Hello,

Our hearing laboratory needs a spherical loudspeaker positioning rig for its anechoic room. With microphones in a seated listener's ears we measure how head and ears colour the sound from each direction. We also run listening tests on the same equipment. We need one rig a year.

Every loudspeaker faces the middle of the head from 1.5 m. With nothing moving, we want a full horizontal circle at ear height in 10° steps. We also want a vertical circle in 10° steps, from 80° below on one side, over the top, to 80° below on the other. That makes 69 loudspeakers, which our rack can drive. Each of them must also be able to reach every azimuth round the listener, at 6° per second and to within 0.25°. The listener must not feel the direction change. The rig has to be silent while we record, and hard surfaces near the sound's path should be few.

Listeners weigh up to 120 kg, and their ears are 670 to 820 mm above the seat. The listener and the attendant must each be able to stop the rig. Where a hand can reach between moving and still parts, the gaps follow ISO 13854. In a power cut, anyone caught must be freed by hand, without tools, with at most 150 N.

The rig stands on the room's foundation column, whose top is level with the mesh floor. Four M16 studs on a 600 mm circle stand 45 mm above it. The column carries up to 500 kg, listener included. Free space is 4.5 m across and 4.4 m high above the mesh. The rack stands outside the room and supplies 48 V d.c. for a drive, 24 V for controls, and less for sensors.

Kind regards

# The design

## What has to turn

The two fixed circles need 36 + 35 − 2 = 69 loudspeakers. All other directions need movement, or many more loudspeakers.

| Option | Result |
|---|---|
| Fixed loudspeakers everywhere | 36 × 17 + 1 = 613 units; the rack drives 69 |
| Turn the chair | light and simple, but the listener feels it |
| Turn the loudspeakers round a still chair | 69 units and one powered axis; **chosen** |

A still chair inside a turning cage can only be held along the axis. A post therefore rises through the bearing and the bottom of the cage. It takes the place straight below, which nobody asked for.

## Three rings and their radius

A loudspeaker unit is 195 mm long. With 5 mm of squeezed rubber and a 20 mm spacer behind it, the rings' inner faces lie at 1,500 + 195 + 5 + 20 = 1,720 mm.

Two rings would hold all the loudspeakers, but the horizontal one would hang from two points. A third, vertical ring holds it at four.

The vertical rings are 60 × 60 × 4 mm square tube, because a closed section resists twist. The horizontal ring is a 100 × 40 × 5 mm channel, open outward: its screws are in plain reach and its loom lies inside it.

I estimate 340 N m at an arc's pole end. With a loudspeaker's holes in the section, the tube keeps about 13,600 mm³, so the stress is 25 MPa.

Each arc ends in a milled plug, bedded in filled epoxy because extruded tube varies, and then cross-bolted. At the poles two M10 bolts stand 75 mm apart: 340 / 0.075 = 4.5 kN each. At the 30 mm used at the equator it would be 11.3 kN.

The centre is 2,100 mm above the floor. That leaves 2,100 − 1,780 = 320 mm under the cage for base, bearing and drive.

## Turning it, and letting it slip

The cage's inertia is estimated at 405 kg m². Reaching 6°/s (0.105 rad/s) in 0.6 s takes 405 × 0.175 = 71 N m. The looms' drag adds an estimated 7 N m.

| Link | Gives |
|---|---|
| Stepper motor, 1.9 N m | 500 rpm for 6°/s |
| Worm reducer 100:1, 29 N m | 29 × 5 = 145 N m at the cage, 130 after losses |
| Pinion 20 teeth, ring 100 teeth, module 3 | 5:1 |
| Friction limiter, 40 N m | slips at 200 N m at the cage |
| Slewing ring | 5 kN m of tilt; an assumed push of 500 N at ear height needs 500 × 2.035 m = 1.0 kN m |

A direct drive would need current, or a large brake, to hold its place. The worm and a spring-applied brake hold with the driver switched off. A worm also locks against a hand, hence the limiter: 200 N m / 1.815 m = 110 N at the equator turns the cage.

The same 500 N puts 0.94 kN m on the hub's neck, Ø126 on Ø82 mm (161,000 mm³): 6 MPa.

## More than a full turn, with 69 pairs of wire

A pin against a fixed post gives less than 360°. Here the pin pushes a pivoted lever aside. The controller uses ±185°, a switch opens at 186°, the ramp takes 6 × 0.6 / 2 = 1.8°, and the lever meets a buffer at 189°.

A slip ring would need 138 audio contacts, each a source of noise. Instead, four Ø17 mm looms wind on a reel round the hub. Each has its own 20 mm groove, so they cannot cross. At 108.5 mm radius, 189° moves 0.36 m of loom, which a loop on the floor takes up.

## A loudspeaker made 69 times

Pipe and routed plywood need no mould. The back floats between two rubber isolators, so that less of the cabinet's vibration reaches the ring. The screws are drawn tight on metal tubes that pass the back with 2 mm to spare. Foam sleeves and square pads cover the cabinet's side and the front round the driver.

## The listener's side

The post is 76.1 × 5 mm tube inside an 82 mm turning bore. The worst load is 400 N on the backrest with the seat at its highest: 400 × 1.673 m = 669 N m, over 18,600 mm³ = 36 MPa.

The post ends 111 mm above the lowest foam pad, so that a hand fits under the stand's plate and its screws. From there four 20 mm rods and a slim column go on, which block little sound. A notch in the plate lets the foot rest's guide rod pass. A lockable gas spring with 200 mm of stroke brings the ears to the centre. An adjustable pad steadies the head.

## Materials and processes for one rig

| Pieces | Material | Process, and what it asks |
|---|---|---|
| Vertical arcs | 6063-T6 tube | rolled, then drilled in an indexed jig |
| Horizontal arcs | 6063-T6 channel | the same |
| Plugs, pole blocks | 6061-T6 | milled; the blocks' leaning seats on an angle plate |
| Equator frames | 6061-T6 | sawn from heavy tube, seats milled |
| Pedestal; hub | S235; 6061-T6 | turned |
| Drive and stop plates | S235 | laser-cut, finished in a jig |
| Pinion | 42CrMo4 | turned, hobbed, teeth hardened |
| Gear covers | DC01 | laser-cut, rolled, welded |
| Reel | acetal | flat layers cut from plate, stacked |
| Enclosures | PVC pipe, plywood | sawn; routed |
| Post | S235 | sawn and turned, welded |
| Platform, footboard | 6061-T6 | routed; laser-cut |
| Seat plate, back and arm bars | S355 | laser-cut; bars bent |

Slewing ring, reducer, motor with brake, its driver and controller, safety relay, encoder, gas spring, loudspeaker drivers, cushions and stop buttons are bought.

## Wiring

Loudspeaker pairs run down the four lower arcs to plugs beside a junction box. The chair's two cables go down inside the post and out by a groove in the base plate. Three stop buttons (box, listener, attendant) each open both channels of a safety relay. This relay, the motor's driver and its controller are bought with the rig, and go into the rack before the first run.

## Building and reaching it

1. Level the base on its eight levelling screws and bolt it down on the studs. Fit post, pedestal, slewing ring, hub, covers and mats.
2. Set the drive into mesh; slots in its plate set the backlash. Add the stop and the reel, laying in each loom before the next disc.
3. Fit the lower arcs, frames and horizontal ring, then the upper arcs as one dome.
4. Bring the loudspeakers in from inside and screw them from outside.
5. Fit stand, chair and head support.

The gear cover comes off in halves, under the cage.

## Check against the brief

| Target | Verdict |
|---|---|
| 69 loudspeakers at 1.5 m | met; baffles at 1,499.7 to 1,500 mm |
| Every azimuth | met; ±185° |
| 6°/s | to be tested: motor torque at 500 rpm, bearing friction |
| Within 0.25° | to be tested; gear play is 0.3 / 150 mm = 0.11°, the worm's comes on top, and the encoder reads the cage itself |
| Motion not felt | chair does not turn; vibration through the shared base to be tested |
| Silence, few reflections | drive can be off; to be tested |
| 120 kg listener | to be tested with a proof load on the whole chair; the seat is rated for it, and the post sees 36 MPa |
| Ears 670 to 820 mm above the seat | met; 632 to 832 mm over the unloaded cushion |
| Stops for listener and attendant | met, once the safety relay is in the rack; each has a hand-held button |
| ISO 13854, 100 mm for a hand | **missed** at the hub: a hand can reach in over the gear cover, where the striker passes the reducer at 130 − 127 = 3 mm. A fixed guard must close this space; the model has none. Elsewhere there are 102 mm over the drive, and 724 − 621 = 103 mm between the stand's screws and the lowest foam pad. The footboard's corners lie 457 mm off the axis and 1,295 mm below the centre, so √(457² + 1,295²) = 1,373.3 mm from it, and the pads pass at 1,478.7 − 1,373.3 = 105 mm. That leaves 5 mm for the footboard's sag under a seated listener's feet, which isn't shown yet: it has to be worked out, then measured with the proof load. A footboard 40 mm lower would leave 68 mm, and a stand's plate 100 mm lower 3 mm. The height costs the tallest listeners legroom (465 mm from seat to footboard) and brings the plate nearer the sound's path |
| Freed with 150 N | about 110 N at the equator plus friction; to be tested |
| Column's studs | met; four 18 mm holes on a 600 mm circle, and 20 + 3 + 14.8 = 37.8 mm of plate, washer and nut on 45 mm studs |
| 500 kg | the pieces add up to an estimated 328 kg, 448 with the listener; to be weighed. That is 43 kg over the budget of 285 kg, which must be set anew within 500 − 120 = 380 kg |
| 4.5 m across, 4.4 m high | met; 3.68 m over the looms, 3.94 m high; the attendant's hand-held stop lies within 2.14 m of the axis |
| 48 V and 24 V supply | met, once the motor's driver is in the rack; motor 48 V, brake and controls 24 V, preamplifier 12 V, encoder 5 V |

Other weak spots, all still open:

- The limiter's 40 N m is above the reducer's rated 29 N m, so a stall overloads the reducer briefly. Its maker must confirm 40 N m as a peak, or the limiter be set to 29 N m.
- The looms bend to 3.7 diameters in the reel's gates, though they lie still there. The loom's data must allow this radius of 63.5 mm, or the gates be widened.
- The two limit switches' plugs can be swapped, so their direction is tested at commissioning; before release they must be keyed differently.
- The footboard is 815 mm above the floor, so the listener needs loose steps that are taken away before the cage turns. Safe access is **missed**: no listener may climb in until the rig has steps with handrails that hook onto the footboard and span the looms' loop on the floor, and an interlock that keeps the cage still until they are parked outside the room. Still to be worked out are the steps' feet on the mesh, their hooks, their way in between two arcs, and the interlock's switch and its wires to the safety relay. The model has neither the steps nor the interlock.

design.py (build123d, millimetres) builds the pieces and their assembly, and ends with product, the parts list, where each made piece names the folder of its shop programs. Its other words: bodies: what moves as one, the first standing still; joins: how the copies of a body hold; joints: a tree, each at 0 in the pose drawn; after: joints that move first; holds_by: the pair that keeps a setting, or hand, or load; stops: copies that meet at the end of a range; couples: gears, screws, belts and cables; followers: pushed along until they touch; springs: their two ends; cables: drawn only; order: each copy with the way it comes from, and how far; show: about six seconds of the product at work; stands: false if it is held, hung or bolted down; mounted: what a wall, door or bench holds; hosted: borne by the machine named in part_of; pushed: stays until it is moved on; part_of: the larger machine; seat: steadied by a rider; carries: the load of its use; yearly: how many are made in a year; spec: the ratings, loads, sizes and flows of such a product; drives: what moves each axis; tools: tool points with their payload; unit: two parts of one bought reducer or screw. Part 1 of 5:

FILE: design.py
"""Spherical loudspeaker positioning rig: 69 loudspeakers on a three-ring cage that turns round a seated listener."""

from math import asin, acos, cos, degrees, hypot, radians, sin, sqrt, tan

from build123d import *


# ---------------------------------------------------------------- sphere and axes
CENTRE_Z = 2100  # the listener's ears, above the mesh floor
REACH = 1500  # centre to loudspeaker face
STEP = 10  # degrees from one loudspeaker to the next
YAW = 12  # base and chair against the cage
AZIMUTH_TRAVEL = 189  # each way from the chair's median plane to a buffer; the controller uses 185

# ---------------------------------------------------------------- rings
RING_IN = 1720
TUBE, TUBE_WALL = 60, 4  # square tube of the two vertical rings
CHANNEL_H, CHANNEL_W, CHANNEL_WALL = 100, 40, 5  # channel of the horizontal ring, open outward
RING_MID, RING_OUT, WEB_OUT = RING_IN + TUBE / 2, RING_IN + TUBE, RING_IN + CHANNEL_WALL
EQUATOR_GAP, POLE_GAP = 3.5, 2.5  # degrees from a joint's middle to the end of an arc
UNIT_ANGLES = range(STEP, 90, STEP)
CLIP_ANGLES = (15, 35, 55, 75)
CLIP_HOLE, CLIP_WALL, CLIP_DROP = 6, 2, 20  # the equator's loom runs below the screws
LOOM_D, BRANCH_D = 17, 12  # 18 pairs of 0.5 mm2 down a lower arc, 9 in a branch
TUBE_CLIP_EYE, TUBE_CLIP_RISE, CHANNEL_CLIP_EYE, CHANNEL_CLIP_RISE = 20, 16, 14, 14
LINING_T, LINING_BLOCK_SPAN = 25, 7  # foam on the inner faces; spans in degrees
LINING_PITCH, LINING_SPAN, LINING_COUNT = 5, 4.9, 16  # the bracing ring's lining is laid in short lengths

# ---------------------------------------------------------------- ring joints
FLANGE_T, FLANGE_ROW, FLANGE_EDGE = 12, 17, 10  # a plug's flange: thickness, screws off its middle, edge distance
SHANK_BOLTS, POLE_BOLTS = (15, 45), (15, 90)  # M8, and M10 at the poles, where an arc bears 340 N m
SHANK_PLAY = 1.6  # enters any section to EN 755-8 and -9; bedded in metal-filled epoxy in the arc's jig, and bolted tight once that has set
TUBE_SCREW_Y, CHANNEL_SCREW_Y = 40, 67
TUBE_SHANK = (-24.5, 24.5, TUBE - 2 * TUBE_WALL - SHANK_PLAY, 60)  # radial from, to, width and length
POLE_SHANK = (-24.5, 22, TUBE - 2 * TUBE_WALL - SHANK_PLAY, 105)
CHANNEL_SHANK = (-24.5, 6, CHANNEL_H - 2 * CHANNEL_WALL - SHANK_PLAY, 60)
TUBE_HOLLOWS, CHANNEL_HOLLOWS, SHANK_FLOOR = (25, (0,)), (20, (-26, 0, 26)), 10  # diameter and places across a shank
CHANNEL_BOLT_X = -7
DOWEL, DOWEL_L, DOWEL_GRIP = 8, 24, 0.02  # the side that holds a dowel is reamed so much under
DOWEL_SLOT_W, DOWEL_SLOT_L = DOWEL + 0.05, DOWEL + 1  # of two dowels one locates in a reamed hole, the other clocks in a slot that points at it
JOINT_IN = 1715  # inner face of frames and pole blocks
FRAME, FRAME_WALL, FRAME_DEEP = 200, 20, 100
POLE_H = RING_OUT - JOINT_IN
POLE_BORE, POLE_PILOT, POLE_PILOT_H, POLE_SCREW_R = 82, 92, 4, 54.5
POLE_TAP, POLE_DRILL, POLE_REAM = 15, 19, 13  # depths
CROWN_D, CROWN_T, CROWN_H, CROWN_NECK_D = 200, 8, 50, 126
BRIDGE_T, BRIDGE_W, BRIDGE_SCREW_X, BRIDGE_L = 15, 40, 86.5, 185
CROWN_ARM_W, CROWN_ARM_R, CROWN_HUB_D = 24, 69, 64  # the cross that carries the top loudspeaker

# ---------------------------------------------------------------- loudspeaker unit (z outward from the baffle's face)
CAN_D, CAN_WALL, CAN_L = 125, 2.5, 195
BAFFLE_T, BACK_T, PLY_LIP, PLY_PLAY = 15, 9, 5, 0.2  # plywood, rebated into the tube
DRIVER_W, DRIVER_CUT, DRIVER_PITCH, DRIVER_CORNER = 78, 73, 63, 7.5
DRIVER_FLANGE, DRIVER_BASKET, DRIVER_DEEP, DRIVER_MAGNET = 2, 20, 34, 50
DRIVER_PILOT, DRIVER_PILOT_DEEP = 2.5, 11.5  # blind, so that no air passes the gasket
GASKET_D, GASKET_T, GASKET_SET = 104, 1.5, 1  # as cut and as squeezed
MOUNT_X, MOUNT_ACCESS = 20, 11  # two M6 screws, 40 apart
MOUNTS = ((-MOUNT_X, 0), (MOUNT_X, 0))
STRIP_T = 10
SPACER_L, SPACER_W, SPACER_T, SPACER_WALL = 60, 30, 20, 2
ISOLATOR_T, ISOLATOR_SET = 6, 5  # as cut and as squeezed; the enclosure's back floats between two
DISTANCE_D, DISTANCE_BORE, DISTANCE_PLAY, BACK_HOLE = 10, 7, 0.2, 14  # the screws are drawn tight on tubes that pass the back without touching it
SHORT_DISTANCE = BACK_T + 2 * ISOLATOR_SET
LONG_DISTANCE = SHORT_DISTANCE + SPACER_T - SPACER_WALL
TERMINAL_AT, TERMINAL_HOLE, TERMINAL_H = (30, -30), 8, 14
FILLING_T, FILLING_Z, FILLING_HOLE = 20, 110, 20
SLEEVE_D, SLEEVE_BORE, SLEEVE_L, SLEEVE_PROUD = 190, 122, 190, 6
PAD_W, PAD_T, PAD_HOLE = 257, 15, 80
POLE_SLEEVE_BORE, POLE_SLEEVE_L = 130, JOINT_IN - REACH + SLEEVE_PROUD

# ---------------------------------------------------------------- base
BASE, BASE_T, BASE_CORNER = 700, 20, 20
WINDOW_FROM, WINDOW_TO, WINDOW_R = 48, 325, 195  # openings under the mats
ANCHOR_R, LEVELLER_Y = 300, 32  # each anchor pulls the plate down on the two levelling screws beside it
ANCHOR_STUD = 45  # what the foundation's studs stand above it
MAT_T, MAT_GAP, MAT_POCKET = 25, 240, 44
PEDESTAL_D, PEDESTAL_H = 314, 20  # so low that the arcs pass the drive with 100 to spare for a hand (ISO 13854); it lies within the mats
PEDESTAL_FOOT_D, PEDESTAL_FOOT_T, PEDESTAL_SCREW_R, PEDESTAL_BORE = 360, 9, 169, 144
CABLE_HOLE = 16  # where the chair's cables enter the stand's column
DUCT_ANGLE, DUCT_ENDS, DUCT_W, DUCT_DEEP = -30, (12, 215), 12, 6  # they leave the post by a groove in the base plate, under the pedestal
DRIVE_ANGLE, STOP_ANGLE = -45, 45  # on the base's diagonals
PILOT_PLAY, PRESS_GRIP = 0.06, 0.08  # off the diameter of a spigot that slips in, on that of one that is pressed

# ---------------------------------------------------------------- slewing ring, gears and hub
RACE_Z = BASE_T + PEDESTAL_H
RACE_BORE, RACE_SPLIT, RACE_D, RACE_H, RACE_STEP = 150, 210, 284, 45, 5
RACE_INNER_R, RACE_OUTER_R, RACE_SCREWS, RACE_SINK = 87, 127.5, 12, 11
BALL, BALLS = 16, 32
MODULE, RING_TEETH, PINION_TEETH, WORM_RATIO = 3, 100, 20, 100
RING_FACE, PINION_FACE, RING_BACKLASH, PINION_BACKLASH, PINION_ROOT_R = 35, 41, 0.1, 0.2, 1.4
GEAR_X = MODULE * (RING_TEETH + PINION_TEETH) / 2
HUB_Z = RACE_Z + RACE_STEP + RACE_H
HUB_H = CENTRE_Z - RING_OUT - HUB_Z
HUB_FLANGE_T, HUB_WAIST_D, HUB_DRUM_D, HUB_NECK_D, HUB_TOP_D = 12, 208, 200, 170, 126
HUB_DRUM_H, HUB_NECK_H, HUB_HOLLOW, HUB_HOLLOW_H, HUB_ROOF_H = 122, 125, 168, 85, 110
ENCODER_Z, ENCODER_D, ENCODER_T, ENCODER_GAP = HUB_Z + 74, 230, 10, 0.5
COVER_Z, COVER_H, COVER_T, COVER_SCREW_Z = RACE_Z - 10, 88, 1.5, RACE_Z - 5
COVER_R = PEDESTAL_D / 2 + 0.2
COVER_HOLE, COVER_SEAM, COVER_NOTCH_X = 212, 0.5, 138  # two halves, which come off under the cage
NOSE_R, NOSE_FROM, NOSE_HOLE, NOSE_Z, NOSE_PLAY = 42, 154, 72, RACE_Z - 3, 1  # the guard round the pinion, which hangs from the drive plate
NOSE_SCREWS, NOSE_EAR = ((205, -48), (205, 48)), 12
COVER_NOTCH_Y = NOSE_R + COVER_T + NOSE_PLAY
COVER_GAP = degrees(asin(COVER_NOTCH_Y / COVER_R))
COVER_SPAN = 180 - COVER_GAP - degrees(COVER_SEAM / COVER_R)
COVER_STARTS = (COVER_GAP, 360 - COVER_GAP - COVER_SPAN)  # of the left and the right half
COVER_SCREWS = ((45, 135), (225, 315))
COVER_LINING = (216, 272, 5)  # bore, outside, thickness

# ---------------------------------------------------------------- loom reel: it turns with the hub inside a fixed rim, and has a groove for each loom
LOOM_ARCS = (180, 270, 0, 90)  # the lower arc whose loom lies in each groove, from the bottom up
REEL_Z, REEL_D, REEL_DISC_T, GROOVE = HUB_Z + HUB_DRUM_H, 264, 1.5, 20  # a groove takes one loom in height and two in depth; the discs clear the rim wherever the drive is set
REEL_PITCH, WELL_R = REEL_DISC_T + GROOVE, (HUB_TOP_D + HUB_NECK_D) / 4  # the looms wind down to their grooves in the well between hub and cores
GATE_ANGLE, GATE_R, GATE_TIP_R = 270, 55, 2  # each passes its core by a curved gate, so placed that 30 degrees stay wound at the end of travel
RIM_R, RIM_W, RIM_FROM, RIM_SPAN = 144, 12, -48, 308  # degrees from the drive; the looms leave by the mouth between the rim's round ends
RIM_SCREW_COUNT, RIM_SCREW_PITCH, RIM_PLATE_T, RIM_LUG, RIM_LUG_R, RIM_PLAY = 5, 75, 6, 80, 8, 0.4
TRAY_D, TRAY_T, TRAY_PLAY, TRAY_SCREW_R = 300, 5, 0.5, 93  # the reel's top flange; it turns with the arcs, and covers the rim
TRAY_Z = REEL_Z + len(LOOM_ARCS) * REEL_PITCH
TIE_X, TIE_W, TIE_T = 90, 7.6, 1.6  # each loom is tied to the tray beside its arc
WAVE_WASHER = (9, 4.3, 0.5)  # DIN 137 M4; it keeps the acetal stacks tight

# ---------------------------------------------------------------- drive (x outward along the base's diagonal)
PILLAR_D, PILLAR_H, PILLAR_STUD, PILLAR_FLATS = 25, PEDESTAL_H + 82, 18, 22
DECK_Z, DECK_T = BASE_T + PILLAR_H, 10  # drive plate and stop plate
DECK_TOP = DECK_Z + DECK_T
DRIVE_PILLARS = ((185, -68), (225, -68), (185, 88), (225, 88))
DRIVE_PLATE = (140, 239, -84, 104)  # x from, to, y from, to
DRIVE_SLOT = 3  # travel for setting the backlash
REDUCER_HALF, REDUCER_BACK, REDUCER_H, REDUCER_OFFSET, REDUCER_NOSE = 50, 71, 73, 40, 70
REDUCER_PILOT, REDUCER_PILOT_H, REDUCER_SCREW_R, REDUCER_BORE, REDUCER_INPUT = 60, 2.5, 37.5, 18, 11
LIMITER_D, LIMITER_H = 44, 12  # the torque limiter's disc springs and ring nut, on the reducer's hollow shaft
QUILL_L, QUILL_CHAMFER = REDUCER_H + 2 * REDUCER_PILOT_H + LIMITER_H, 1.5
PINION_Z, PINION_NECK_D, PINION_BLENDS = RACE_Z + 2, 28, (2, 1.2)  # radii behind the teeth and at the shoulder
PINION_SHOULDER = DECK_TOP - REDUCER_PILOT_H - PINION_Z
PINION_L = PINION_SHOULDER + QUILL_L - 1
PINION_KEY, PINION_KEY_Z = (6, 32, 3.5), PINION_SHOULDER + 38  # DIN 6885: width, length, depth in the shaft
INPUT_KEY, INPUT_KEY_Z = (4, 20, 2.5), -17  # DIN 6885
END_WASHER_T = 4
LINE_L, LINE_D, LINE_FLANGE_D, LINE_FLANGE_T, LINE_PILOT = 150, 48, 90, 10, 60  # the tube between reducer and motor
LINE_SCREW_R, LINE_SQUARE = 37.5, 58  # IEC 63 B14 at the reducer, NEMA 23 at the motor
INPUT_FROM, INPUT_SHOULDER, INPUT_D, INPUT_TO = -30, -4, 14, 127
COUPLING_Z, COUPLING_D, COUPLING_L, GRUB_Z, GRUB_ACCESS = 112, 25, 32, (120, 136), 6
MOTOR_W, MOTOR_L, MOTOR_PITCH, MOTOR_PILOT, MOTOR_SHAFT, MOTOR_FLAT = 56.4, 76, 47.14, 38.1, 8, 3.5  # NEMA 23
MOTOR_SHAFT_L, MOTOR_FLANGE_T, BRAKE_D, BRAKE_L = 21, 5, 56, 34

# ---------------------------------------------------------------- stop and sensors (x outward)
STOP_PILLARS = ((215, -60), (215, 60), (325, 0))
STOP_HALF, STOP_END, STOP_EAR, STOP_CLEAR_R = 75, 360, 122, 130
STOP_SIDE = ((65, STOP_EAR), (STOP_EAR, STOP_EAR), (STOP_EAR + 8, STOP_HALF), (300, STOP_HALF), (STOP_END, 20))
STRIKER_D, STRIKER_L, STRIKER_STUD, STRIKER_FLATS, STRIKER_NOSE, STRIKER_Z = 20, 24, 18, 17, 1, DECK_TOP + 12
STRIKER_SEAT_D, STRIKER_SEAT_R = 22, HUB_WAIST_D / 2 - 1  # its spot face on the hub
PIVOT_X, PIVOT_D, PIVOT_L = 240, 10, 16
FINGER_L, FINGER_R, LEVER_HUB_R = 130, 4.5, 13
STOP_LEVER_T = 13.5  # on its washer it has 0.5 of play under the shoulder screw's head
CAM_R, CAM_DWELL, CAM_RAMP, CAM_DROP, CAM_LIFT = 55, 22, 6, 5, 2.6  # the lever's tail lifts a switch's roller and runs on under it; dwell and ramp in degrees, each side
SWITCH_ANGLE, HARD_ANGLE = 37.5, 16.6  # a switch opens at 186 degrees of azimuth; the cage stops in 2 more, and the lever meets its buffer after 3
BUFFER_ARM, BUFFER_D, BUFFER_BORE, BUFFER_H = 90, 30, 18, 13
SPRING_ARM, SPRING_ANCHOR_X, SPRING_Z = 40, 350, DECK_TOP + 21.5  # a spring pulls the lever's tail straight again, and so frees the switch as the cage backs off
SPRING_D, SPRING_WIRE, SPRING_COILS, SPRING_FREE = 10, 1.2, 26, 46
SPRING_PIN, SPRING_PIN_NECK, SPRING_PIN_TOP, LEVER_SPRING_PIN_L, PLATE_SPRING_PIN_L = 6, (3.2, 1.6), 3.5, 20, 35  # DIN 1469; the top stands over the neck's middle
SPRING_L = SPRING_ANCHOR_X - PIVOT_X - SPRING_ARM - SPRING_PIN
HOOD_T, HOOD_BEND_R, HOOD_H, HOOD_FROM, HOOD_SIDE_FROM, HOOD_SCREW_X = 2, 2, 38, 80, 135, (170, 285)
HOOD_CLEAR_R, HOOD_PLAY = HUB_WAIST_D / 2 + 3, 0.2
MICROSWITCH_L = 27.8  # body length
MICROSWITCH_H = 15.9  # body height
MICROSWITCH_T = 10.3  # body thickness
MICROSWITCH_HOLE = 3.1  # mounting holes
MICROSWITCH_HX = 22.2  # holes' distance along the body
MICROSWITCH_HY = 10.3  # holes' distance across the body
MICROSWITCH_PLUNGER = 6.3  # plunger's place along the body, from its middle
MICROSWITCH_FREE = 10.75  # plunger's top above the body's middle, free
MICROSWITCH_TAB = 4.8  # width of the push-on terminals
MICROSWITCH_TAB_T = 0.5  # terminals' thickness
MICROSWITCH_TAB_L = 8  # terminals' length
MICROSWITCH_HINGE = -11.5  # lever's hinge along the body, from its middle
MICROSWITCH_TILT = 6.89  # lever's slope when free
MICROSWITCH_SWING = 6.8  # lever's full swing
MICROSWITCH_LEVER = 25  # lever's length from its hinge to the roller's axis
MICROSWITCH_ROLLER = 4.8  # roller's diameter
SWITCH_HOLES = [(s * MICROSWITCH_HX / 2, -s * MICROSWITCH_HY / 2) for s in (-1, 1)]
SENSOR_ANGLE, SENSOR_R = 45, 129  # home sensor on one side, encoder reader on the other
HOME_L, HOME_W, HOME_H, HOME_HOLES = 30, 12, 16, ((12, 0), (24, 0))
READER_L, READER_W, READER_HOLES = 30, 35, ((22, -12), (22, 12))
RISER_W, RISER_H = 12, ENCODER_Z - DECK_TOP

# ---------------------------------------------------------------- junction box (x across, y up, z toward its lid)
BOX_W, BOX_H, BOX_DEEP, BOX_WALL, BOX_AT = 120, 200, 80, 6, (315, -16)  # its top leaves over 100 for a hand under the arcs (ISO 13854)
BOX_BACK_T, BOX_LID_T, BOX_SCREW_Y = 6, 2, 75
FOOT_W, FOOT_L, FOOT_T, FOOT_SCREW, FOOT_BOX_X = 116, 126, 6, (48, 54), 30
PANEL = (145, -BOX_H / 2, 20)  # the socket panel beside the box: x to, y from, y to
GLANDS = ((-32, -55), (0, -55), (32, -55), (-32, -30), (0, -30), (32, -30), (0, -80))
BOX_SOCKETS, EARTH_AT = ((0, -3), (32, -3)), (-32, -3)
PANEL_SOCKETS, LOOM_SOCKETS = ((84, 0), (122, 0)), ((84, -77), (122, -77), (84, -39), (122, -39))
STOP_BUTTON_AT, STOP_BUTTON_HOLE = (0, -22), 22.3
BOARD_PLUGS = {"home": (-34, -22), "control": (-6, -22), "brake": (16, -22), "switch 1": (26, -22), "switch 2": (36, -22),
               "listener": (-24, 4), "button": (-6, 4), "pendant": (12, 4)}
BOARD_W, BOARD_H, BOARD_T, BOARD_Y, BOARD_HOLES, BOARD_HOLE, STANDOFF_H = 96, 76, 1.6, 50, (86, 66), 3.2, 10

# ---------------------------------------------------------------- emergency stop button
EMERGENCY_STOP_D = 22  # threaded body in the hole
EMERGENCY_STOP_COLLAR = 29.5  # collar diameter
EMERGENCY_STOP_COLLAR_H = 11  # collar height
EMERGENCY_STOP_HEAD = 30  # mushroom head diameter
EMERGENCY_STOP_HEAD_H = 19  # head height
EMERGENCY_STOP_RISE = 39  # head's top above the panel, without a key
EMERGENCY_STOP_TRAVEL = 5  # travel to the latch
EMERGENCY_STOP_PANEL = 2  # panel thickness that it is drawn for
EMERGENCY_STOP_MAX_PANEL = 5  # thickest panel
EMERGENCY_STOP_NUT = 29  # fixing ring diameter
EMERGENCY_STOP_NUT_H = 6  # fixing ring height
EMERGENCY_STOP_DEEP = 47  # depth behind the panel's front, without solder tabs
EMERGENCY_STOP_BLOCK_W = 10  # width of one contact block
EMERGENCY_STOP_BLOCK_L = 38  # length of the contact blocks
EMERGENCY_STOP_BLOCKS = 2  # contact blocks side by side
EMERGENCY_STOP_SCREW = 5.5  # head of a terminal screw, turned from behind (0: solder tabs)
EMERGENCY_STOP_TERM_W = 0  # solder tab's width (0: screw terminals)
EMERGENCY_STOP_TERM_T = 0  # solder tab's thickness
EMERGENCY_STOP_TERM_L = 0  # solder tab's length

# ---------------------------------------------------------------- stop buttons that are held in the hand
GRIP_D, GRIP_L, GRIP_TAIL, GRIP_OUT = 30, 95, 18, 60  # the listener's, which is parked in a clip under the seat
GRIP_CLIP_AT, GRIP_CLIP_W, GRIP_CLIP_T, GRIP_CLIP_FOOT, GRIP_CLIP_RISE = (-75, -100), 16, 0.6, 14, 20
PENDANT_W, PENDANT_H, PENDANT_WALL, PENDANT_HEAD, PENDANT_GLAND = 68, 53, 2.5, 40, 22  # the attendant's
PENDANT_R, PENDANT_ANGLE = 2100, 50  # where it is laid down, outside the cage's sweep

# ---------------------------------------------------------------- post and platform (the listener faces -y)
POST_D, POST_WALL, POST_FLANGE_D, POST_FLANGE_T, POST_SOCKET, POST_SCREW_R = 76.1, 5, 140, 15, 5, 57
POST_Z, POST_TOP, POST_CAP_SPIGOT = BASE_T + POST_FLANGE_T - POST_SOCKET, 695, 10
STAND_Z, STAND_D, STAND_T, STAND_PILOT, STAND_PILOT_H, STAND_BORE, STAND_SCREW_R = 732, 200, 15, 30, 5, 20, 29  # so high that the pads pass its screws with over 100 to spare for a hand (ISO 13854)
STAND_NOTCH = 36  # the foot rest's guide rod and its washer pass here
ROD_D, ROD_R, COLUMN_D, COLUMN_HOLE_Z = 20, 85, 40, 775
PLATFORM_Z, PLATFORM_T, PLATFORM_W, PLATFORM_FRONT, PLATFORM_BACK, PLATFORM_TAIL_W = 870, 15, 220, -260, 255, 100
PLATFORM_TOP = PLATFORM_Z + PLATFORM_T
ROD_L = PLATFORM_Z - STAND_Z - STAND_T
ROD_TAP, ROD_DRILL = 23, 28
HANGERS, HANGER_L = ((-90, -180), (90, -180), (-90, -240), (90, -240)), 55  # so short that the pads pass the footboard's corners with 105 to spare
FOOTBOARD_W, FOOTBOARD_L, FOOTBOARD_T, FOOTBOARD_Y = 300, 280, 10, -300
GRATE_SLOT, GRATE_PITCH, GRATE_COUNT = 20, 36, 7  # slots that let the sound through
PLATFORM_WINDOW = (-175, 120, 110)  # y, width, length; lets the sound through
REST_W, REST_L, REST_FRONT, REST_NECK_W, REST_T, REST_CORNER = 320, 160, -330, 100, 12, 70
REST_RISE = 130  # the foot rest is set to the listener's legs; the footboard is the step up, and serves the tallest
CLAMP_W, CLAMP_FLANGE_T, CLAMP_D, CLAMP_H, CLAMP_PITCH, CLAMP_PLAY = 90, 8, 66, 70, 70, 0.1
CLAMP_SLIT, CLAMP_SLIT_Z, CLAMP_LUG, CLAMP_SCREW_X, CLAMP_SCREW_Z, CLAMP_STUD = 3, 24, 20, 35, 48, 40
GUIDE_Y, GUIDE_HOLE, GUIDE_WASHER = -85, 21, (30, 8.4, 1.5)  # a rod keeps the foot rest to the front, and its washer ends the travel
PREAMP_Y, PREAMP, PREAMP_SCREW_X = 110, (60, 40, 25), 37

# ---------------------------------------------------------------- chair
LIFT_D, LIFT_ROD, LIFT_SHUT, LIFT_STROKE, LIFT_TUBE_L, LIFT_FOOT, LIFT_HEAD, LIFT_TAPER = 50, 28, 350, 200, 302, 65, 40, 0.05  # DIN 4550
TAPER_GRIP = 0.01  # on the diameter, once the chair has been sat on
LIFT_Z, LIFT_OUT = 818, 100  # at half stroke; the stroke suits ears 650 to 850 above the sunk cushion
BUTTON_D, BUTTON_H, BUTTON_PRESS = 9, 5, 3
BUTTON_GAP, BUTTON_PLAY, ADJUSTER_L = 2.5, 0.5, 12  # under the lever, and under its adjusting screw, which is set once the taper has seated
LIFT_TOP = LIFT_Z + LIFT_SHUT + LIFT_OUT
SOCKET_D, SOCKET_FLANGE_D, SOCKET_FLANGE_T, SOCKET_SCREW_R = 64, 120, 10, 48
SOCKET_Z, SOCKET_FLOOR = LIFT_Z - 10, 6  # it hangs through the platform, and the stand's column centres its floor
LEVER_D, LEVER_TIP, LEVER_PIVOT, LEVER_PIN, LEVER_PIN_L, LEVER_SWING = 12, 20, -25, 5, 45, 7.6
LEVER_BEND_R, LEVER_RUNS, LEVER_TURNS, LEVER_THREAD = 24, (66, 30, 70), (90, 80), 24
LEVER_Z = LIFT_TOP + BUTTON_H + BUTTON_GAP + LEVER_D / 2
KNOB_L, KNOB_NECK, KNOB_D = 45, 19, 24
SEAT_HUB_D, SEAT_HUB_FLANGE_D, SEAT_HUB_FLANGE_T, SEAT_HUB_SCREW_R, LEVER_SLOT = 56, 104, 12, 42, 12.4
SEAT_HUB_H, SEAT_HUB_FLATS = LIFT_HEAD + BUTTON_H + BUTTON_GAP + LEVER_D, SEAT_HUB_D + 2
LEVER_FLOOR = SEAT_HUB_H - LEVER_D / 2 - (LEVER_TIP - LEVER_PIVOT) * sin(radians(LEVER_SWING)) - LEVER_D / 2 * cos(radians(LEVER_SWING))
SEAT_PLATE_Z, SEAT_PLATE_T = LEVER_Z + LEVER_D / 2, 8
SEAT_PLATE = ((-92, -157), (92, -157), (92, 50), (40, 115), (-120, 115), (-120, 65), (-92, 50))
SEAT_WINDOW, LEVER_WINDOW = (0, -100, 110, 70), (-50, 0, 56, 15)  # x, y, width, height
SEAT_D, SEAT_T, SEAT_Y, SEAT_BOSS = 400, 70, -72, 3
SEAT_SCREWS = ((-75, -140), (75, -140), (-75, 35), (75, 35))
BAR_T, BAR_BEND_R = 10, 20
BACK_BAR_W, BACK_BAR_FROM, BACK_BAR_Y, BACK_BAR_TOP = 60, 58, 135, 1650
BACK_BAR_SCREWS = ((-17, 72), (17, 72), (-17, 102), (17, 102))
BACKREST_W, BACKREST_H, BACKREST_T, BACKREST_BOSS, BACKREST_Z, BACKREST_SCREW = 300, 225, 50, 5, 1603, 25
ARM_W, ARM_Y, ARM_FROM, ARM_X, ARM_END, ARM_TOP = 40, 90, -45, -175, -235, 1550
ARM_SCREWS, ARM_PAD_X, ARM_PAD, ARM_PAD_SCREW = ((-60, 90), (-105, 90)), -215, (45, 150, 28), 10

# ---------------------------------------------------------------- upright and head support
UPRIGHT_Y, UPRIGHT_D, UPRIGHT_WALL, UPRIGHT_TOP = 205, 40, 5, 1830
UPRIGHT_FOOT_D, UPRIGHT_FOOT_T, UPRIGHT_SCREW_R, UPRIGHT_SPIGOT = 84, 10, 32, 30
UPRIGHT_Z = PLATFORM_TOP + UPRIGHT_FOOT_T
UPRIGHT_FOAM, UPRIGHT_FOAM_Z, UPRIGHT_FOAM_BORE = (200, 80, 880), 927, 38
COLLAR_D, COLLAR_H, COLLAR_KNOB_Z, COLLAR_SCREW_DROP, MIC_X, MIC_D, MIC_SEAT = 44, 40, 18, 12, 15, 6, 8
HEAD_ROD_D, HEAD_ROD_Z, HEAD_ROD_L, HEAD_RISE = 16, 1670, 400, 75
HEAD_SLIDE_D, HEAD_SLIDE_FROM, HEAD_SLIDE_L, HEAD_REACH, HEAD_Z = 12, 125, 160, 50, 2087
KEYWAY_W, KEYWAY_DEEP, SLIDE_PLAY, KNOB_STUD = 6.2, 2.5, 0.08, 20
HEAD_BLOCK, HEAD_BLOCK_H, HEAD_SOCKET = 30, 52, 20
HEAD_PLATE_D, HEAD_PLATE_T, HEAD_PAD_T = 70, 6, 20

# ---------------------------------------------------------------- ISO metric threads and screws
PITCH = {3: 0.5, 4: 0.7, 5: 0.8, 6: 1, 8: 1.25, 10: 1.5, 12: 1.75, 16: 2}
CORE = {3: 2.5, 4: 3.3, 5: 4.2, 6: 5, 8: 6.8, 10: 8.5, 12: 10.2}
CLEAR = {3: 3.4, 4: 4.5, 5: 5.5, 6: 6.6, 8: 9, 10: 11, 16: 18}
CAP_HEAD = {3: (5.5, 2.5), 4: (7, 3), 5: (8.5, 4), 6: (10, 5), 8: (13, 6), 10: (16, 8)}  # ISO 4762: head, key
MEDIUM_TAP, LONG_TAP, SHORT_TAP = (13, 17), (18, 23), (10, 13)  # blind threads: depth of thread and of hole
NUT = {12: (18, 6), 16: (24, 14.8)}  # across flats, height
FLANGED = {8: (13, 18, 1.2), 10: (15, 22, 1.5)}  # DIN 6921 and 6923: across flats, flange, its edge
SUNK_HEAD = 13.44  # ISO 10642 M6
WASHER_T = 2  # ISO 7089 M10
UP = (Align.CENTER, Align.CENTER, Align.MIN)
DOWN = (Align.CENTER, Align.CENTER, Align.MAX)
FLIP = Rot(180, 0, 0)


# ================================================================ places and cutters
def polar(radius, angles):
    return [(radius * cos(radians(a)), radius * sin(radians(a))) for a in angles]


def circle_of(count, first=0):
    return [first + k * 360 / count for k in range(count)]


def square_of(x, y):
    return [(-x, -y), (x, -y), (x, y), (-x, y)]


def facing(origin, z_dir, x_dir):
    return Plane(origin=origin, x_dir=x_dir, z_dir=z_dir).location


def station(angle, radius=0):
    """On a ring that lies in XY: z outward, x along the ring, y across it."""
    return Rot(0, 0, angle) * facing((radius, 0, 0), (1, 0, 0), (0, 1, 0))


def arc_ends(last_gap):
    """The two ends of an arc: z into the arc, x outward."""
    return [Rot(0, 0, angle) * facing((RING_MID, 0, 0), (0, way, 0), (1, 0, 0)) for angle, way in ((EQUATOR_GAP, 1), (90 - last_gap, -1))]


def mount_places(radius):
    return [station(a, radius) * Pos(x, y, 0) for a in UNIT_ANGLES for x, y in MOUNTS]


def joint_face(gap, turn):
    """The seat of a plug's flange on a frame or pole block, whose z runs outward from its inner face."""
    s, c = sin(radians(gap)), cos(radians(gap))
    return Rot(0, 0, turn) * facing((RING_MID * s, 0, RING_MID * c - JOINT_IN), (c, 0, -s), (s, 0, c)) * Pos(0, 0, -FLANGE_T)


def joint_width(gap, height):
    return 2 * ((JOINT_IN + height) * tan(radians(gap)) - FLANGE_T / cos(radians(gap)))


def blind(d, depth):
    """A drilled hole with its point, along -z."""
    with BuildPart() as hole:
        with BuildSketch(Plane.XZ):
            Polygon((0, 1), (d / 2, 1), (d / 2, -depth), (0, -depth - d / 2 / tan(radians(59))), align=None)
        revolve(axis=Axis.Z)
    return hole.part


def tapped(size, thread, depth):
    """A blind tapped hole along -z."""
    r = CORE[size] / 2
    with BuildPart() as hole:
        with BuildSketch(Plane.XZ):
            Polygon((0, 1), (size / 2, 1), (size / 2, -thread), (r, -thread), (r, -depth), (0, -depth - r / tan(radians(59))), align=None)
        revolve(axis=Axis.Z)
    return hole.part


def broken(points, *corners, size=0.5):
    """A half section (radius, height) with a chamfer at the corners named by their number."""
    result = []
    for k, p in enumerate(points):
        if k in corners:
            for q in (points[k - 1], points[(k + 1) % len(points)]):
                share = size / hypot(q[0] - p[0], q[1] - p[1])
                result.append((p[0] + (q[0] - p[0]) * share, p[1] + (q[1] - p[1]) * share))
        else:
            result.append(p)
    return result


def spigot(d):
    return (d - PILOT_PLAY) / 2


def gear_outline(teeth, backlash):
    """Involute teeth, 20 degrees, with a tooth on +x."""
    pitch = MODULE * teeth / 2
    base, root, tip = pitch * cos(radians(20)), pitch - 1.25 * MODULE, pitch + MODULE
    start = max(base, root)

    def flank(radius, side, turn):
        angle = acos(base / max(radius, base))
        half = 90 / teeth - degrees(backlash / 2 / pitch) + degrees(tan(radians(20)) - radians(20) - tan(angle) + angle)
        return polar(radius, [turn + side * half])[0]

    edges = []
    for turn in circle_of(teeth):
        for side in (-1, 1):
            edges.append(Edge.make_spline([Vector(flank(start + (tip - start) * share, side, turn)) for share in (0, 0.1, 0.3, 0.6, 1)]))
            if root < base:
                edges.append(Edge.make_line(flank(root, side, turn), flank(base, side, turn)))
        edges.append(Edge.make_three_point_arc(flank(tip, -1, turn), polar(tip, [turn])[0], flank(tip, 1, turn)))
        edges.append(Edge.make_three_point_arc(flank(root, 1, turn), polar(root, [turn + 180 / teeth])[0], flank(root, -1, turn + 360 / teeth)))
    return Face(Wire.combine(edges)[0])


# ================================================================ cage
def make_tube_arc(loudspeakers):
    with BuildPart() as arc:
        with BuildSketch(Plane.XZ.rotated((0, 0, EQUATOR_GAP))):
            with Locations((RING_MID, 0)):
                Rectangle(TUBE, TUBE)
                Rectangle(TUBE - 2 * TUBE_WALL, TUBE - 2 * TUBE_WALL, mode=Mode.SUBTRACT)
        revolve(axis=Axis.Z, revolution_arc=90 - EQUATOR_GAP - POLE_GAP)
        for end, size, bolts in zip(arc_ends(POLE_GAP), (8, 10), (SHANK_BOLTS, POLE_BOLTS)):
            with Locations(*[end * Pos(0, 0, z) * Rot(90, 0, 0) for z in bolts]):
                Cylinder(CLEAR[size] / 2, 2 * TUBE, mode=Mode.SUBTRACT)
        with Locations(*[station(a, RING_OUT) for a in CLIP_ANGLES]):
            Cylinder(CLIP_HOLE / 2, 4 * TUBE_WALL, mode=Mode.SUBTRACT)
        if loudspeakers:
            for radius, d in ((RING_IN, CLEAR[6]), (RING_OUT, MOUNT_ACCESS)):  # the screws' heads pass the outer wall
                with Locations(*mount_places(radius)):
                    Cylinder(d / 2, 4 * TUBE_WALL, mode=Mode.SUBTRACT)
    return arc.part


def make_speaker_arc():
    return make_tube_arc(loudspeakers=True)


def make_brace_arc():
    return make_tube_arc(loudspeakers=False)


def make_equator_arc():
    with BuildPart() as arc:
        with BuildSketch(Plane.XZ.rotated((0, 0, EQUATOR_GAP))):
            with Locations((RING_IN, 0)):
                Rectangle(CHANNEL_W, CHANNEL_H, align=(Align.MIN, Align.CENTER))
            with Locations((WEB_OUT, 0)):
                Rectangle(CHANNEL_W, CHANNEL_H - 2 * CHANNEL_WALL, align=(Align.MIN, Align.CENTER), mode=Mode.SUBTRACT)
        revolve(axis=Axis.Z, revolution_arc=90 - 2 * EQUATOR_GAP)
        with Locations(*[end * Pos(CHANNEL_BOLT_X, 0, z) * Rot(90, 0, 0) for end in arc_ends(EQUATOR_GAP) for z in SHANK_BOLTS]):
            Cylinder(CLEAR[8] / 2, 2 * CHANNEL_H, mode=Mode.SUBTRACT)
        with Locations(*[station(a, WEB_OUT) * Pos(0, -CLIP_DROP, 0) for a in CLIP_ANGLES]):
            Cylinder(CLIP_HOLE / 2, 4 * CHANNEL_WALL, mode=Mode.SUBTRACT)
        with Locations(*mount_places(WEB_OUT)):
            Cylinder(CLEAR[6] / 2, 4 * CHANNEL_WALL, mode=Mode.SUBTRACT)
    return arc.part


def make_plug(shank, hollows, screw_y, bolt_x=0, size=8, bolts=SHANK_BOLTS):
    """The end of an arc: a shank that is bolted inside it, and a flange that is screwed and dowelled to a joint."""
    inner, outer, width, length = shank
    hollow_d, hollow_y = hollows
    with BuildPart() as plug:
        with BuildSketch():
            RectangleRounded(TUBE, 2 * (screw_y + FLANGE_EDGE), 4)
        extrude(amount=-FLANGE_T)
        with BuildSketch():
            with Locations(((inner + outer) / 2, 0)):
                RectangleRounded(outer - inner, width, 3)
        extrude(amount=length)
        chamfer(plug.faces().sort_by(Axis.Z)[-1].edges(), 1)
        with Locations(*[((inner + outer) / 2, y, length) for y in hollow_y]):
            add(blind(hollow_d, length - SHANK_FLOOR), mode=Mode.SUBTRACT)
        with Locations(*square_of(FLANGE_ROW, screw_y)):
            Hole(CLEAR[8] / 2)
        with Locations((0, -screw_y)):
            Hole(DOWEL / 2)
        with BuildSketch():
            with Locations((0, screw_y)):
                SlotOverall(DOWEL_SLOT_L, DOWEL_SLOT_W, rotation=90)
        extrude(amount=-FLANGE_T, mode=Mode.SUBTRACT)
        with Locations(*[Pos(bolt_x, 0, z) * Rot(90, 0, 0) for z in bolts]):
            Hole(CLEAR[size] / 2)
    return plug.part


def make_tube_plug():
    return make_plug(TUBE_SHANK, TUBE_HOLLOWS, TUBE_SCREW_Y)


def make_pole_plug():
    return make_plug(POLE_SHANK, TUBE_HOLLOWS, TUBE_SCREW_Y, size=10, bolts=POLE_BOLTS)


def make_channel_plug():
    return make_plug(CHANNEL_SHANK, CHANNEL_HOLLOWS, CHANNEL_SCREW_Y, CHANNEL_BOLT_X)


def make_bedding(shank, wall, edge=TUBE / 2, bolt_x=0, size=8, bolts=SHANK_BOLTS):
    """The epoxy that has set between a shank and its arc; in the open channel it is struck off at an edge."""
    inner, outer, width, length = shank
    with BuildPart() as bedding:
        with BuildSketch(Plane.XZ):
            with Locations((-RING_MID, 0)):
                Circle(RING_OUT - wall)
                Circle(RING_IN + wall, mode=Mode.SUBTRACT)
            with Locations((edge, 0)):
                Rectangle(TUBE, length - 1, align=(Align.MAX, Align.MIN), mode=Mode.INTERSECT)
        extrude(amount=(width + SHANK_PLAY) / 2, both=True)
        with BuildSketch():
            with Locations(((inner + outer) / 2, 0)):
                RectangleRounded(outer - inner, width, 3)
        extrude(amount=length, mode=Mode.SUBTRACT)
        with Locations(*[Pos(bolt_x, 0, z) * Rot(90, 0, 0) for z in bolts]):
            Hole(CLEAR[size] / 2)
    return bedding.part


def make_tube_bedding():
    return make_bedding(TUBE_SHANK, TUBE_WALL)


def make_pole_bedding():
    return make_bedding(POLE_SHANK, TUBE_WALL, size=10, bolts=POLE_BOLTS)


def make_channel_bedding():
    return make_bedding(CHANNEL_SHANK, CHANNEL_WALL, CHANNEL_SHANK[1] - 3, CHANNEL_BOLT_X)


FRAME_FACES = ((0, CHANNEL_SCREW_Y), (90, TUBE_SCREW_Y), (180, CHANNEL_SCREW_Y), (270, TUBE_SCREW_Y))


def make_equator_frame():
    with BuildPart() as frame:
        for height in (0, FRAME_DEEP):  # its sides lean, to lie square to the arcs
            with BuildSketch(Plane.XY.offset(height)):
                Rectangle(joint_width(EQUATOR_GAP, height), joint_width(EQUATOR_GAP, height))
        loft()
        Box(FRAME - 2 * FRAME_WALL, FRAME - 2 * FRAME_WALL, FRAME_DEEP, align=UP, mode=Mode.SUBTRACT)
        for turn, y in FRAME_FACES:
            with Locations(joint_face(EQUATOR_GAP, turn)):
                with Locations(*square_of(FLANGE_ROW, y), (0, -y), (0, y)):  # four M8 and two dowels
                    Cylinder(DOWEL / 2, 2 * FRAME_WALL, mode=Mode.SUBTRACT)
        with Locations(*[Pos(x, 0, 0) * FLIP for x in (-BRIDGE_SCREW_X, BRIDGE_SCREW_X)]):
            add(tapped(6, *MEDIUM_TAP), mode=Mode.SUBTRACT)
    return frame.part


def make_pole_block():
    with BuildPart() as block:
        for height in (0, POLE_H):
            with BuildSketch(Plane.XY.offset(height)):
                Rectangle(joint_width(POLE_GAP, height), joint_width(POLE_GAP, height))
        loft()
        with Locations((0, 0, POLE_H)):
            CounterBoreHole(POLE_BORE / 2, POLE_PILOT / 2, POLE_PILOT_H + 1)
            Cone(POLE_PILOT / 2, POLE_PILOT / 2 + 0.5, 0.5, align=DOWN, mode=Mode.SUBTRACT)
        with PolarLocations(POLE_SCREW_R, 4):
            Hole(CLEAR[10] / 2)
        for turn in circle_of(4):
            with Locations(joint_face(POLE_GAP, turn)):
                with Locations(*square_of(FLANGE_ROW, TUBE_SCREW_Y)):
                    add(tapped(8, POLE_TAP, POLE_DRILL), mode=Mode.SUBTRACT)
                with Locations((0, -TUBE_SCREW_Y), (0, TUBE_SCREW_Y)):
                    add(blind(DOWEL, POLE_REAM), mode=Mode.SUBTRACT)
    return block.part


CROWN_UNDER = CROWN_H - CROWN_T
CROWN_SECTION = broken([(POLE_BORE / 2, -POLE_PILOT_H), (spigot(POLE_PILOT), -POLE_PILOT_H), (spigot(POLE_PILOT), 0), (CROWN_NECK_D / 2, 0), (CROWN_NECK_D / 2, CROWN_UNDER),
                        (CROWN_D / 2, CROWN_UNDER), (CROWN_D / 2, CROWN_H), (0, CROWN_H), (0, CROWN_UNDER), (POLE_BORE / 2, CROWN_UNDER)], 1, 3, 5, 6, size=1)


def make_crown_cap():
    with BuildPart() as cap:
        with BuildSketch(Plane.XZ):
            Polygon(*CROWN_SECTION, align=None)
        revolve(axis=Axis.Z)
        with PolarLocations(POLE_SCREW_R, 4):
            Hole(CLEAR[10] / 2)
    return cap.part


def make_crown_bridge():
    with BuildPart() as bridge:
        with BuildSketch() as outline:
            Circle(CROWN_HUB_D / 2)
            SlotOverall(2 * CROWN_ARM_R, CROWN_ARM_W)
            SlotOverall(2 * CROWN_ARM_R, CROWN_ARM_W, rotation=90)
            fillet(outline.vertices().sort_by_distance((0, 0))[:8], 8)
        extrude(amount=BRIDGE_T)
        with PolarLocations(POLE_SCREW_R, 4):
            Hole(10 / 2)
        with Locations(*MOUNTS):
            Hole(CLEAR[6] / 2)
    return bridge.part


def make_frame_bridge():
    with BuildPart() as bridge:
        Box(BRIDGE_L, BRIDGE_W, BRIDGE_T, align=UP)
        with Locations(*[(x, 0) for x in (-BRIDGE_SCREW_X, -MOUNT_X, MOUNT_X, BRIDGE_SCREW_X)]):
            Hole(CLEAR[6] / 2)
    return bridge.part


def make_lining(span):
    """Foam on a ring's inner face, about the ring's centre, from angle 0."""
    with BuildPart() as lining:
        with BuildSketch(Plane.XZ):
            with Locations((RING_IN - LINING_T / 2, 0)):
                Rectangle(LINING_T, TUBE)
        revolve(axis=Axis.Z, revolution_arc=span)
    return lining.part


def make_brace_lining():
    return make_lining(LINING_SPAN)


def make_lining_block():
    return make_lining(LINING_BLOCK_SPAN)


def make_ring(outside, bore, height):
    """A plain length of tube, or a washer."""
    with BuildPart() as ring:
        with BuildSketch():
            Circle(outside / 2)
            Circle(bore / 2, mode=Mode.SUBTRACT)
        extrude(amount=height)
    return ring.part


def make_pole_sleeve():
    return make_ring(SLEEVE_D, POLE_SLEEVE_BORE, POLE_SLEEVE_L)


# ================================================================ loudspeaker unit
CAN_BORE = CAN_D - 2 * CAN_WALL


def make_enclosure_tube():
    return make_ring(CAN_D, CAN_BORE, CAN_L - 2 * PLY_LIP)


def make_baffle():
    with BuildPart() as baffle:
        Cylinder(CAN_D / 2, PLY_LIP, align=UP)
        Cylinder((CAN_BORE - PLY_PLAY) / 2, BAFFLE_T, align=UP)
        Hole(DRIVER_CUT / 2)
        with Locations(*[Pos(x, y, 0) * FLIP for x, y in square_of(DRIVER_PITCH / 2, DRIVER_PITCH / 2)]):
            add(blind(DRIVER_PILOT, DRIVER_PILOT_DEEP), mode=Mode.SUBTRACT)
    return baffle.part


def make_enclosure_back():
    with BuildPart() as back:
        Cylinder(CAN_D / 2, PLY_LIP, align=DOWN)
        Cylinder((CAN_BORE - PLY_PLAY) / 2, BACK_T, align=DOWN)
        with Locations(*MOUNTS):
            Hole(BACK_HOLE / 2)
        with Locations(TERMINAL_AT):
            Hole(TERMINAL_HOLE / 2)
    return back.part


def make_nut_strip():
    with BuildPart() as strip:
        Box(SPACER_L, SPACER_W, STRIP_T, align=UP)
        with Locations(*MOUNTS):
            Hole(6 / 2)
    return strip.part


def make_filling():
    with BuildPart() as filling:
        with BuildSketch():
            Circle(CAN_BORE / 2)
            Circle(FILLING_HOLE / 2, mode=Mode.SUBTRACT)
        extrude(amount=FILLING_T)
    return filling.part


def make_gasket():
    with BuildPart() as gasket:
        with BuildSketch():
            Circle(GASKET_D / 2)
            Circle(DRIVER_CUT / 2, mode=Mode.SUBTRACT)
            with GridLocations(DRIVER_PITCH, DRIVER_PITCH, 2, 2):
                Circle(2, mode=Mode.SUBTRACT)
        extrude(amount=GASKET_T)
    return gasket.part


def make_sleeve():
    return make_ring(SLEEVE_D, SLEEVE_BORE, SLEEVE_L)


def make_pad():
    with BuildPart() as pad:
        with BuildSketch():
            Rectangle(PAD_W, PAD_W)
            Circle(PAD_HOLE / 2, mode=Mode.SUBTRACT)
        extrude(amount=PAD_T)
    return pad.part

def make_spacer():
    with BuildPart() as spacer:
        with BuildSketch(Plane.YZ):
            with Locations((0, SPACER_T / 2)):
                Rectangle(SPACER_W, SPACER_T)
                Rectangle(SPACER_W - 2 * SPACER_WALL, SPACER_T - 2 * SPACER_WALL, mode=Mode.SUBTRACT)
        extrude(amount=SPACER_L / 2, both=True)
        with Locations(*MOUNTS):
            Hole(CLEAR[6] / 2)
            Cylinder((DISTANCE_D + DISTANCE_PLAY) / 2, SPACER_WALL, align=UP, mode=Mode.SUBTRACT)
    return spacer.part


def make_long_distance_tube():
    return make_ring(DISTANCE_D, DISTANCE_BORE, LONG_DISTANCE)


def make_short_distance_tube():
    return make_ring(DISTANCE_D, DISTANCE_BORE, SHORT_DISTANCE)


def make_isolator():
    with BuildPart() as isolator:
        with BuildSketch():
            Rectangle(SPACER_L, SPACER_W)
            SlotCenterToCenter(2 * MOUNT_X, DISTANCE_D, mode=Mode.SUBTRACT)
        extrude(amount=ISOLATOR_T)
    return isolator.part


def make_driver_frame():
    """Flange, basket, magnet and surround; the sound goes to -z."""
    rim, floor = DRIVER_CUT / 2 - 1, DRIVER_MAGNET / 2
    with BuildPart() as frame:
        with BuildSketch():
            RectangleRounded(DRIVER_W, DRIVER_W, DRIVER_CORNER)
            Circle(rim - 7, mode=Mode.SUBTRACT)
            with GridLocations(DRIVER_PITCH, DRIVER_PITCH, 2, 2):
                Circle(2, mode=Mode.SUBTRACT)
        extrude(amount=-DRIVER_FLANGE)
        with BuildSketch(Plane.XZ):
            Polygon((rim - 1, 0), (rim, 0), (floor, DRIVER_BASKET), (floor, DRIVER_DEEP), (0, DRIVER_DEEP), (0, DRIVER_BASKET - 1), (floor - 0.5, DRIVER_BASKET - 1), align=None)
            Polygon((rim - 7, -DRIVER_FLANGE), (rim - 5, -DRIVER_FLANGE - 2), (rim - 2, -DRIVER_FLANGE - 2), (rim, -DRIVER_FLANGE), align=None)
        revolve(axis=Axis.Z)
        with GridLocations(2 * rim, 2 * rim, 2, 1):  # windows behind the cone
            with Locations((0, 0, DRIVER_BASKET / 2)):
                Box(rim, rim, DRIVER_BASKET / 2, mode=Mode.SUBTRACT)
        with Locations((-3, -floor - 3, DRIVER_BASKET + 1), (3, -floor - 3, DRIVER_BASKET + 1)):  # solder tags
            Box(2.4, 8, 0.5)
    return frame.part


def make_driver_cone():
    rim = DRIVER_CUT / 2 - 7
    with BuildPart() as cone:
        with BuildSketch(Plane.XZ):
            Polygon((rim, 0), (10, 14), (0, 10), (0, 9.4), (10, 13.4), (rim - 1, 0), align=None)
        revolve(axis=Axis.Z)
    return cone.part


def make_terminal():
    """Two-pole feed-through with its keyed plug, which leaves sideways."""
    with BuildPart() as terminal:
        Cylinder(TERMINAL_HOLE / 2 - 0.05, BACK_T + 3, align=DOWN)
        with Locations((0, -5, 0)):
            Box(12, 22, TERMINAL_H, align=UP)
    return terminal.part


def make_loom_clip(wall, eye, rise):
    with BuildPart() as clip:
        with BuildSketch(Plane.YZ):
            Rectangle(12, rise - eye / 2, align=(Align.CENTER, Align.MIN))
            with Locations((0, rise)):
                Rectangle(eye + 2 * CLIP_WALL, eye + 2 * CLIP_WALL)
                Rectangle(eye, eye, mode=Mode.SUBTRACT)
        extrude(amount=5, both=True)
        with BuildSketch(Plane.XZ):  # a split peg with a barb
            peg, grip = CLIP_HOLE / 2 - 0.1, wall + 0.1
            Polygon((0, 0), (peg, 0), (peg, -grip), (peg + 0.45, -grip), (peg - 0.8, -grip - 4), (0, -grip - 4), align=None)
        revolve(axis=Axis.Z)
        Box(3, 2 * CLIP_HOLE, grip + 4, align=DOWN, mode=Mode.SUBTRACT)
    return clip.part


# ================================================================ base
DRIVE_TURN, STOP_TURN = Rot(0, 0, DRIVE_ANGLE), Rot(0, 0, STOP_ANGLE)


def turned(place, points):
    return [tuple((place * Pos(*p)).position)[:2] for p in points]


ANCHORS = polar(ANCHOR_R, circle_of(4))
LEVELLERS = [spot for a in circle_of(4) for spot in turned(Rot(0, 0, a), [(ANCHOR_R, -LEVELLER_Y), (ANCHOR_R, LEVELLER_Y)])]
POST_SCREWS = polar(POST_SCREW_R, circle_of(6))
PEDESTAL_SCREWS, PEDESTAL_DOWELS = polar(PEDESTAL_SCREW_R, circle_of(8, 22.5)), polar(PEDESTAL_SCREW_R, (0, 180))
PILLARS = turned(DRIVE_TURN, DRIVE_PILLARS) + turned(STOP_TURN, STOP_PILLARS)
FOOT = DRIVE_TURN * Pos(BOX_AT[0], BOX_AT[1] - BOX_DEEP / 2, BASE_T)
BOX_FEET = turned(FOOT, square_of(*FOOT_SCREW))
DUCT_SPOTS = [polar(r, [DUCT_ANGLE])[0] for r in DUCT_ENDS]


def make_base_plate():
    span, middle = WINDOW_TO - WINDOW_FROM, (WINDOW_TO + WINDOW_FROM) / 2
    with BuildPart() as plate:
        with BuildSketch():
            RectangleRounded(BASE, BASE, BASE_CORNER)
        extrude(amount=BASE_T)
        with BuildSketch() as windows:
            with Locations((-middle, -middle), (-middle, middle)):
                Rectangle(span, span)
            Circle(WINDOW_R, mode=Mode.SUBTRACT)
            fillet(windows.vertices(), BASE_CORNER)
        extrude(amount=BASE_T, mode=Mode.SUBTRACT)
        for spots, d in ((ANCHORS, CLEAR[16]), (LEVELLERS, 12), (POST_SCREWS + PEDESTAL_SCREWS + PILLARS, 10), (PEDESTAL_DOWELS, DOWEL), (BOX_FEET, 6)):
            with Locations(*spots):
                Hole(d / 2)
        with BuildSketch(Plane.XY.offset(BASE_T)):
            with PolarLocations(sum(DUCT_ENDS) / 2, 1, start_angle=DUCT_ANGLE):
                SlotCenterToCenter(DUCT_ENDS[1] - DUCT_ENDS[0], DUCT_W)
        extrude(amount=-DUCT_DEEP, mode=Mode.SUBTRACT)
    return plate.part


def make_mat(opening, pockets):
    with BuildPart() as mat:
        with BuildSketch():
            RectangleRounded(BASE, BASE, BASE_CORNER)
            Circle(opening / 2, mode=Mode.SUBTRACT)
            with Locations(DRIVE_TURN):
                Rectangle(BASE, MAT_GAP, align=(Align.MIN, Align.CENTER), mode=Mode.SUBTRACT)
            with Locations(*turned(STOP_TURN, STOP_PILLARS)):
                Circle(PILLAR_D / 2 + 0.5, mode=Mode.SUBTRACT)
            if pockets:
                with PolarLocations(ANCHOR_R, 4):
                    SlotCenterToCenter(2 * LEVELLER_Y, MAT_POCKET, rotation=90, mode=Mode.SUBTRACT)
        extrude(amount=MAT_T)
    return mat.part


def make_lower_mat():
    return make_mat(PEDESTAL_FOOT_D + 2, pockets=True)


def make_upper_mat():
    return make_mat(PEDESTAL_D + 2 * COVER_T + 2, pockets=False)


PEDESTAL_SECTION = broken([
    (PEDESTAL_BORE / 2, 0), (PEDESTAL_FOOT_D / 2, 0), (PEDESTAL_FOOT_D / 2, PEDESTAL_FOOT_T), (PEDESTAL_D / 2, PEDESTAL_FOOT_T),
    (PEDESTAL_D / 2, PEDESTAL_H), (spigot(RACE_BORE), PEDESTAL_H), (spigot(RACE_BORE), PEDESTAL_H + 4), (PEDESTAL_BORE / 2, PEDESTAL_H + 4)], 0, 1, 2, 4, 6, size=1)


def make_pedestal():
    with BuildPart() as pedestal:
        with BuildSketch(Plane.XZ):
            Polygon(*PEDESTAL_SECTION, align=None)
        revolve(axis=Axis.Z)
        for spots, d in ((PEDESTAL_SCREWS, CLEAR[10]), (PEDESTAL_DOWELS[:1], DOWEL), (polar(RACE_INNER_R, circle_of(RACE_SCREWS)), 10)):
            with Locations(*spots):
                Hole(d / 2)
        with BuildSketch():
            with Locations(PEDESTAL_DOWELS[1]):
                SlotOverall(DOWEL_SLOT_L, DOWEL_SLOT_W)
        extrude(amount=PEDESTAL_FOOT_T, mode=Mode.SUBTRACT)
        with Locations(*[Pos(0, 0, COVER_SCREW_Z - BASE_T) * station(DRIVE_ANGLE + a, PEDESTAL_D / 2) for half in COVER_SCREWS for a in half]):
            add(tapped(4, *SHORT_TAP), mode=Mode.SUBTRACT)
    return pedestal.part


BALL_Z, BALL_R = (RACE_H + RACE_STEP) / 2, RACE_SPLIT / 2 - 1


def make_inner_race():
    with BuildPart() as race:
        with BuildSketch(Plane.XZ):
            Polygon(*broken([(RACE_BORE / 2, 0), (RACE_SPLIT / 2 - 2, 0), (RACE_SPLIT / 2 - 2, RACE_H), (RACE_BORE / 2, RACE_H)], 0, 3, size=1), align=None)
            with Locations((RACE_SPLIT / 2 - 2, RACE_STEP + 3), (RACE_SPLIT / 2 - 2, RACE_H - 3)):  # lip seals
                Rectangle(3.8, 4)
            with Locations((BALL_R, BALL_Z)):
                Circle(BALL / 2 + 0.05, mode=Mode.SUBTRACT)
        revolve(axis=Axis.Z)
        with Locations((0, 0, RACE_H)):
            with PolarLocations(RACE_INNER_R, RACE_SCREWS):
                CounterBoreHole(CLEAR[10] / 2, 8.75, RACE_SINK)
    return race.part


def make_ball_row():
    with BuildPart() as balls:
        with BuildSketch(Plane.XY.offset(BALL_Z)):  # the cage
            Circle(BALL_R + 0.5)
            Circle(BALL_R - 0.5, mode=Mode.SUBTRACT)
        extrude(amount=2, both=True)
        with Locations((0, 0, BALL_Z)):
            with PolarLocations(BALL_R, BALLS, start_angle=180 / BALLS):
                Sphere(BALL / 2)
    return balls.part


def make_geared_race():
    with BuildPart() as race:
        with BuildSketch(Plane.XY.offset(RACE_STEP)):
            add(gear_outline(RING_TEETH, RING_BACKLASH))
        extrude(amount=RING_FACE)
        with Locations((0, 0, RACE_STEP)):
            Cylinder(RACE_D / 2, RACE_H, align=UP)
        Hole(RACE_SPLIT / 2)
        with Locations((0, 0, BALL_Z)):
            Torus(BALL_R, BALL / 2 + 0.05, mode=Mode.SUBTRACT)
        with Locations((0, 0, RACE_STEP + RACE_H)):
            with PolarLocations(RACE_OUTER_R, RACE_SCREWS):
                Hole(10 / 2, 20)
    return race.part
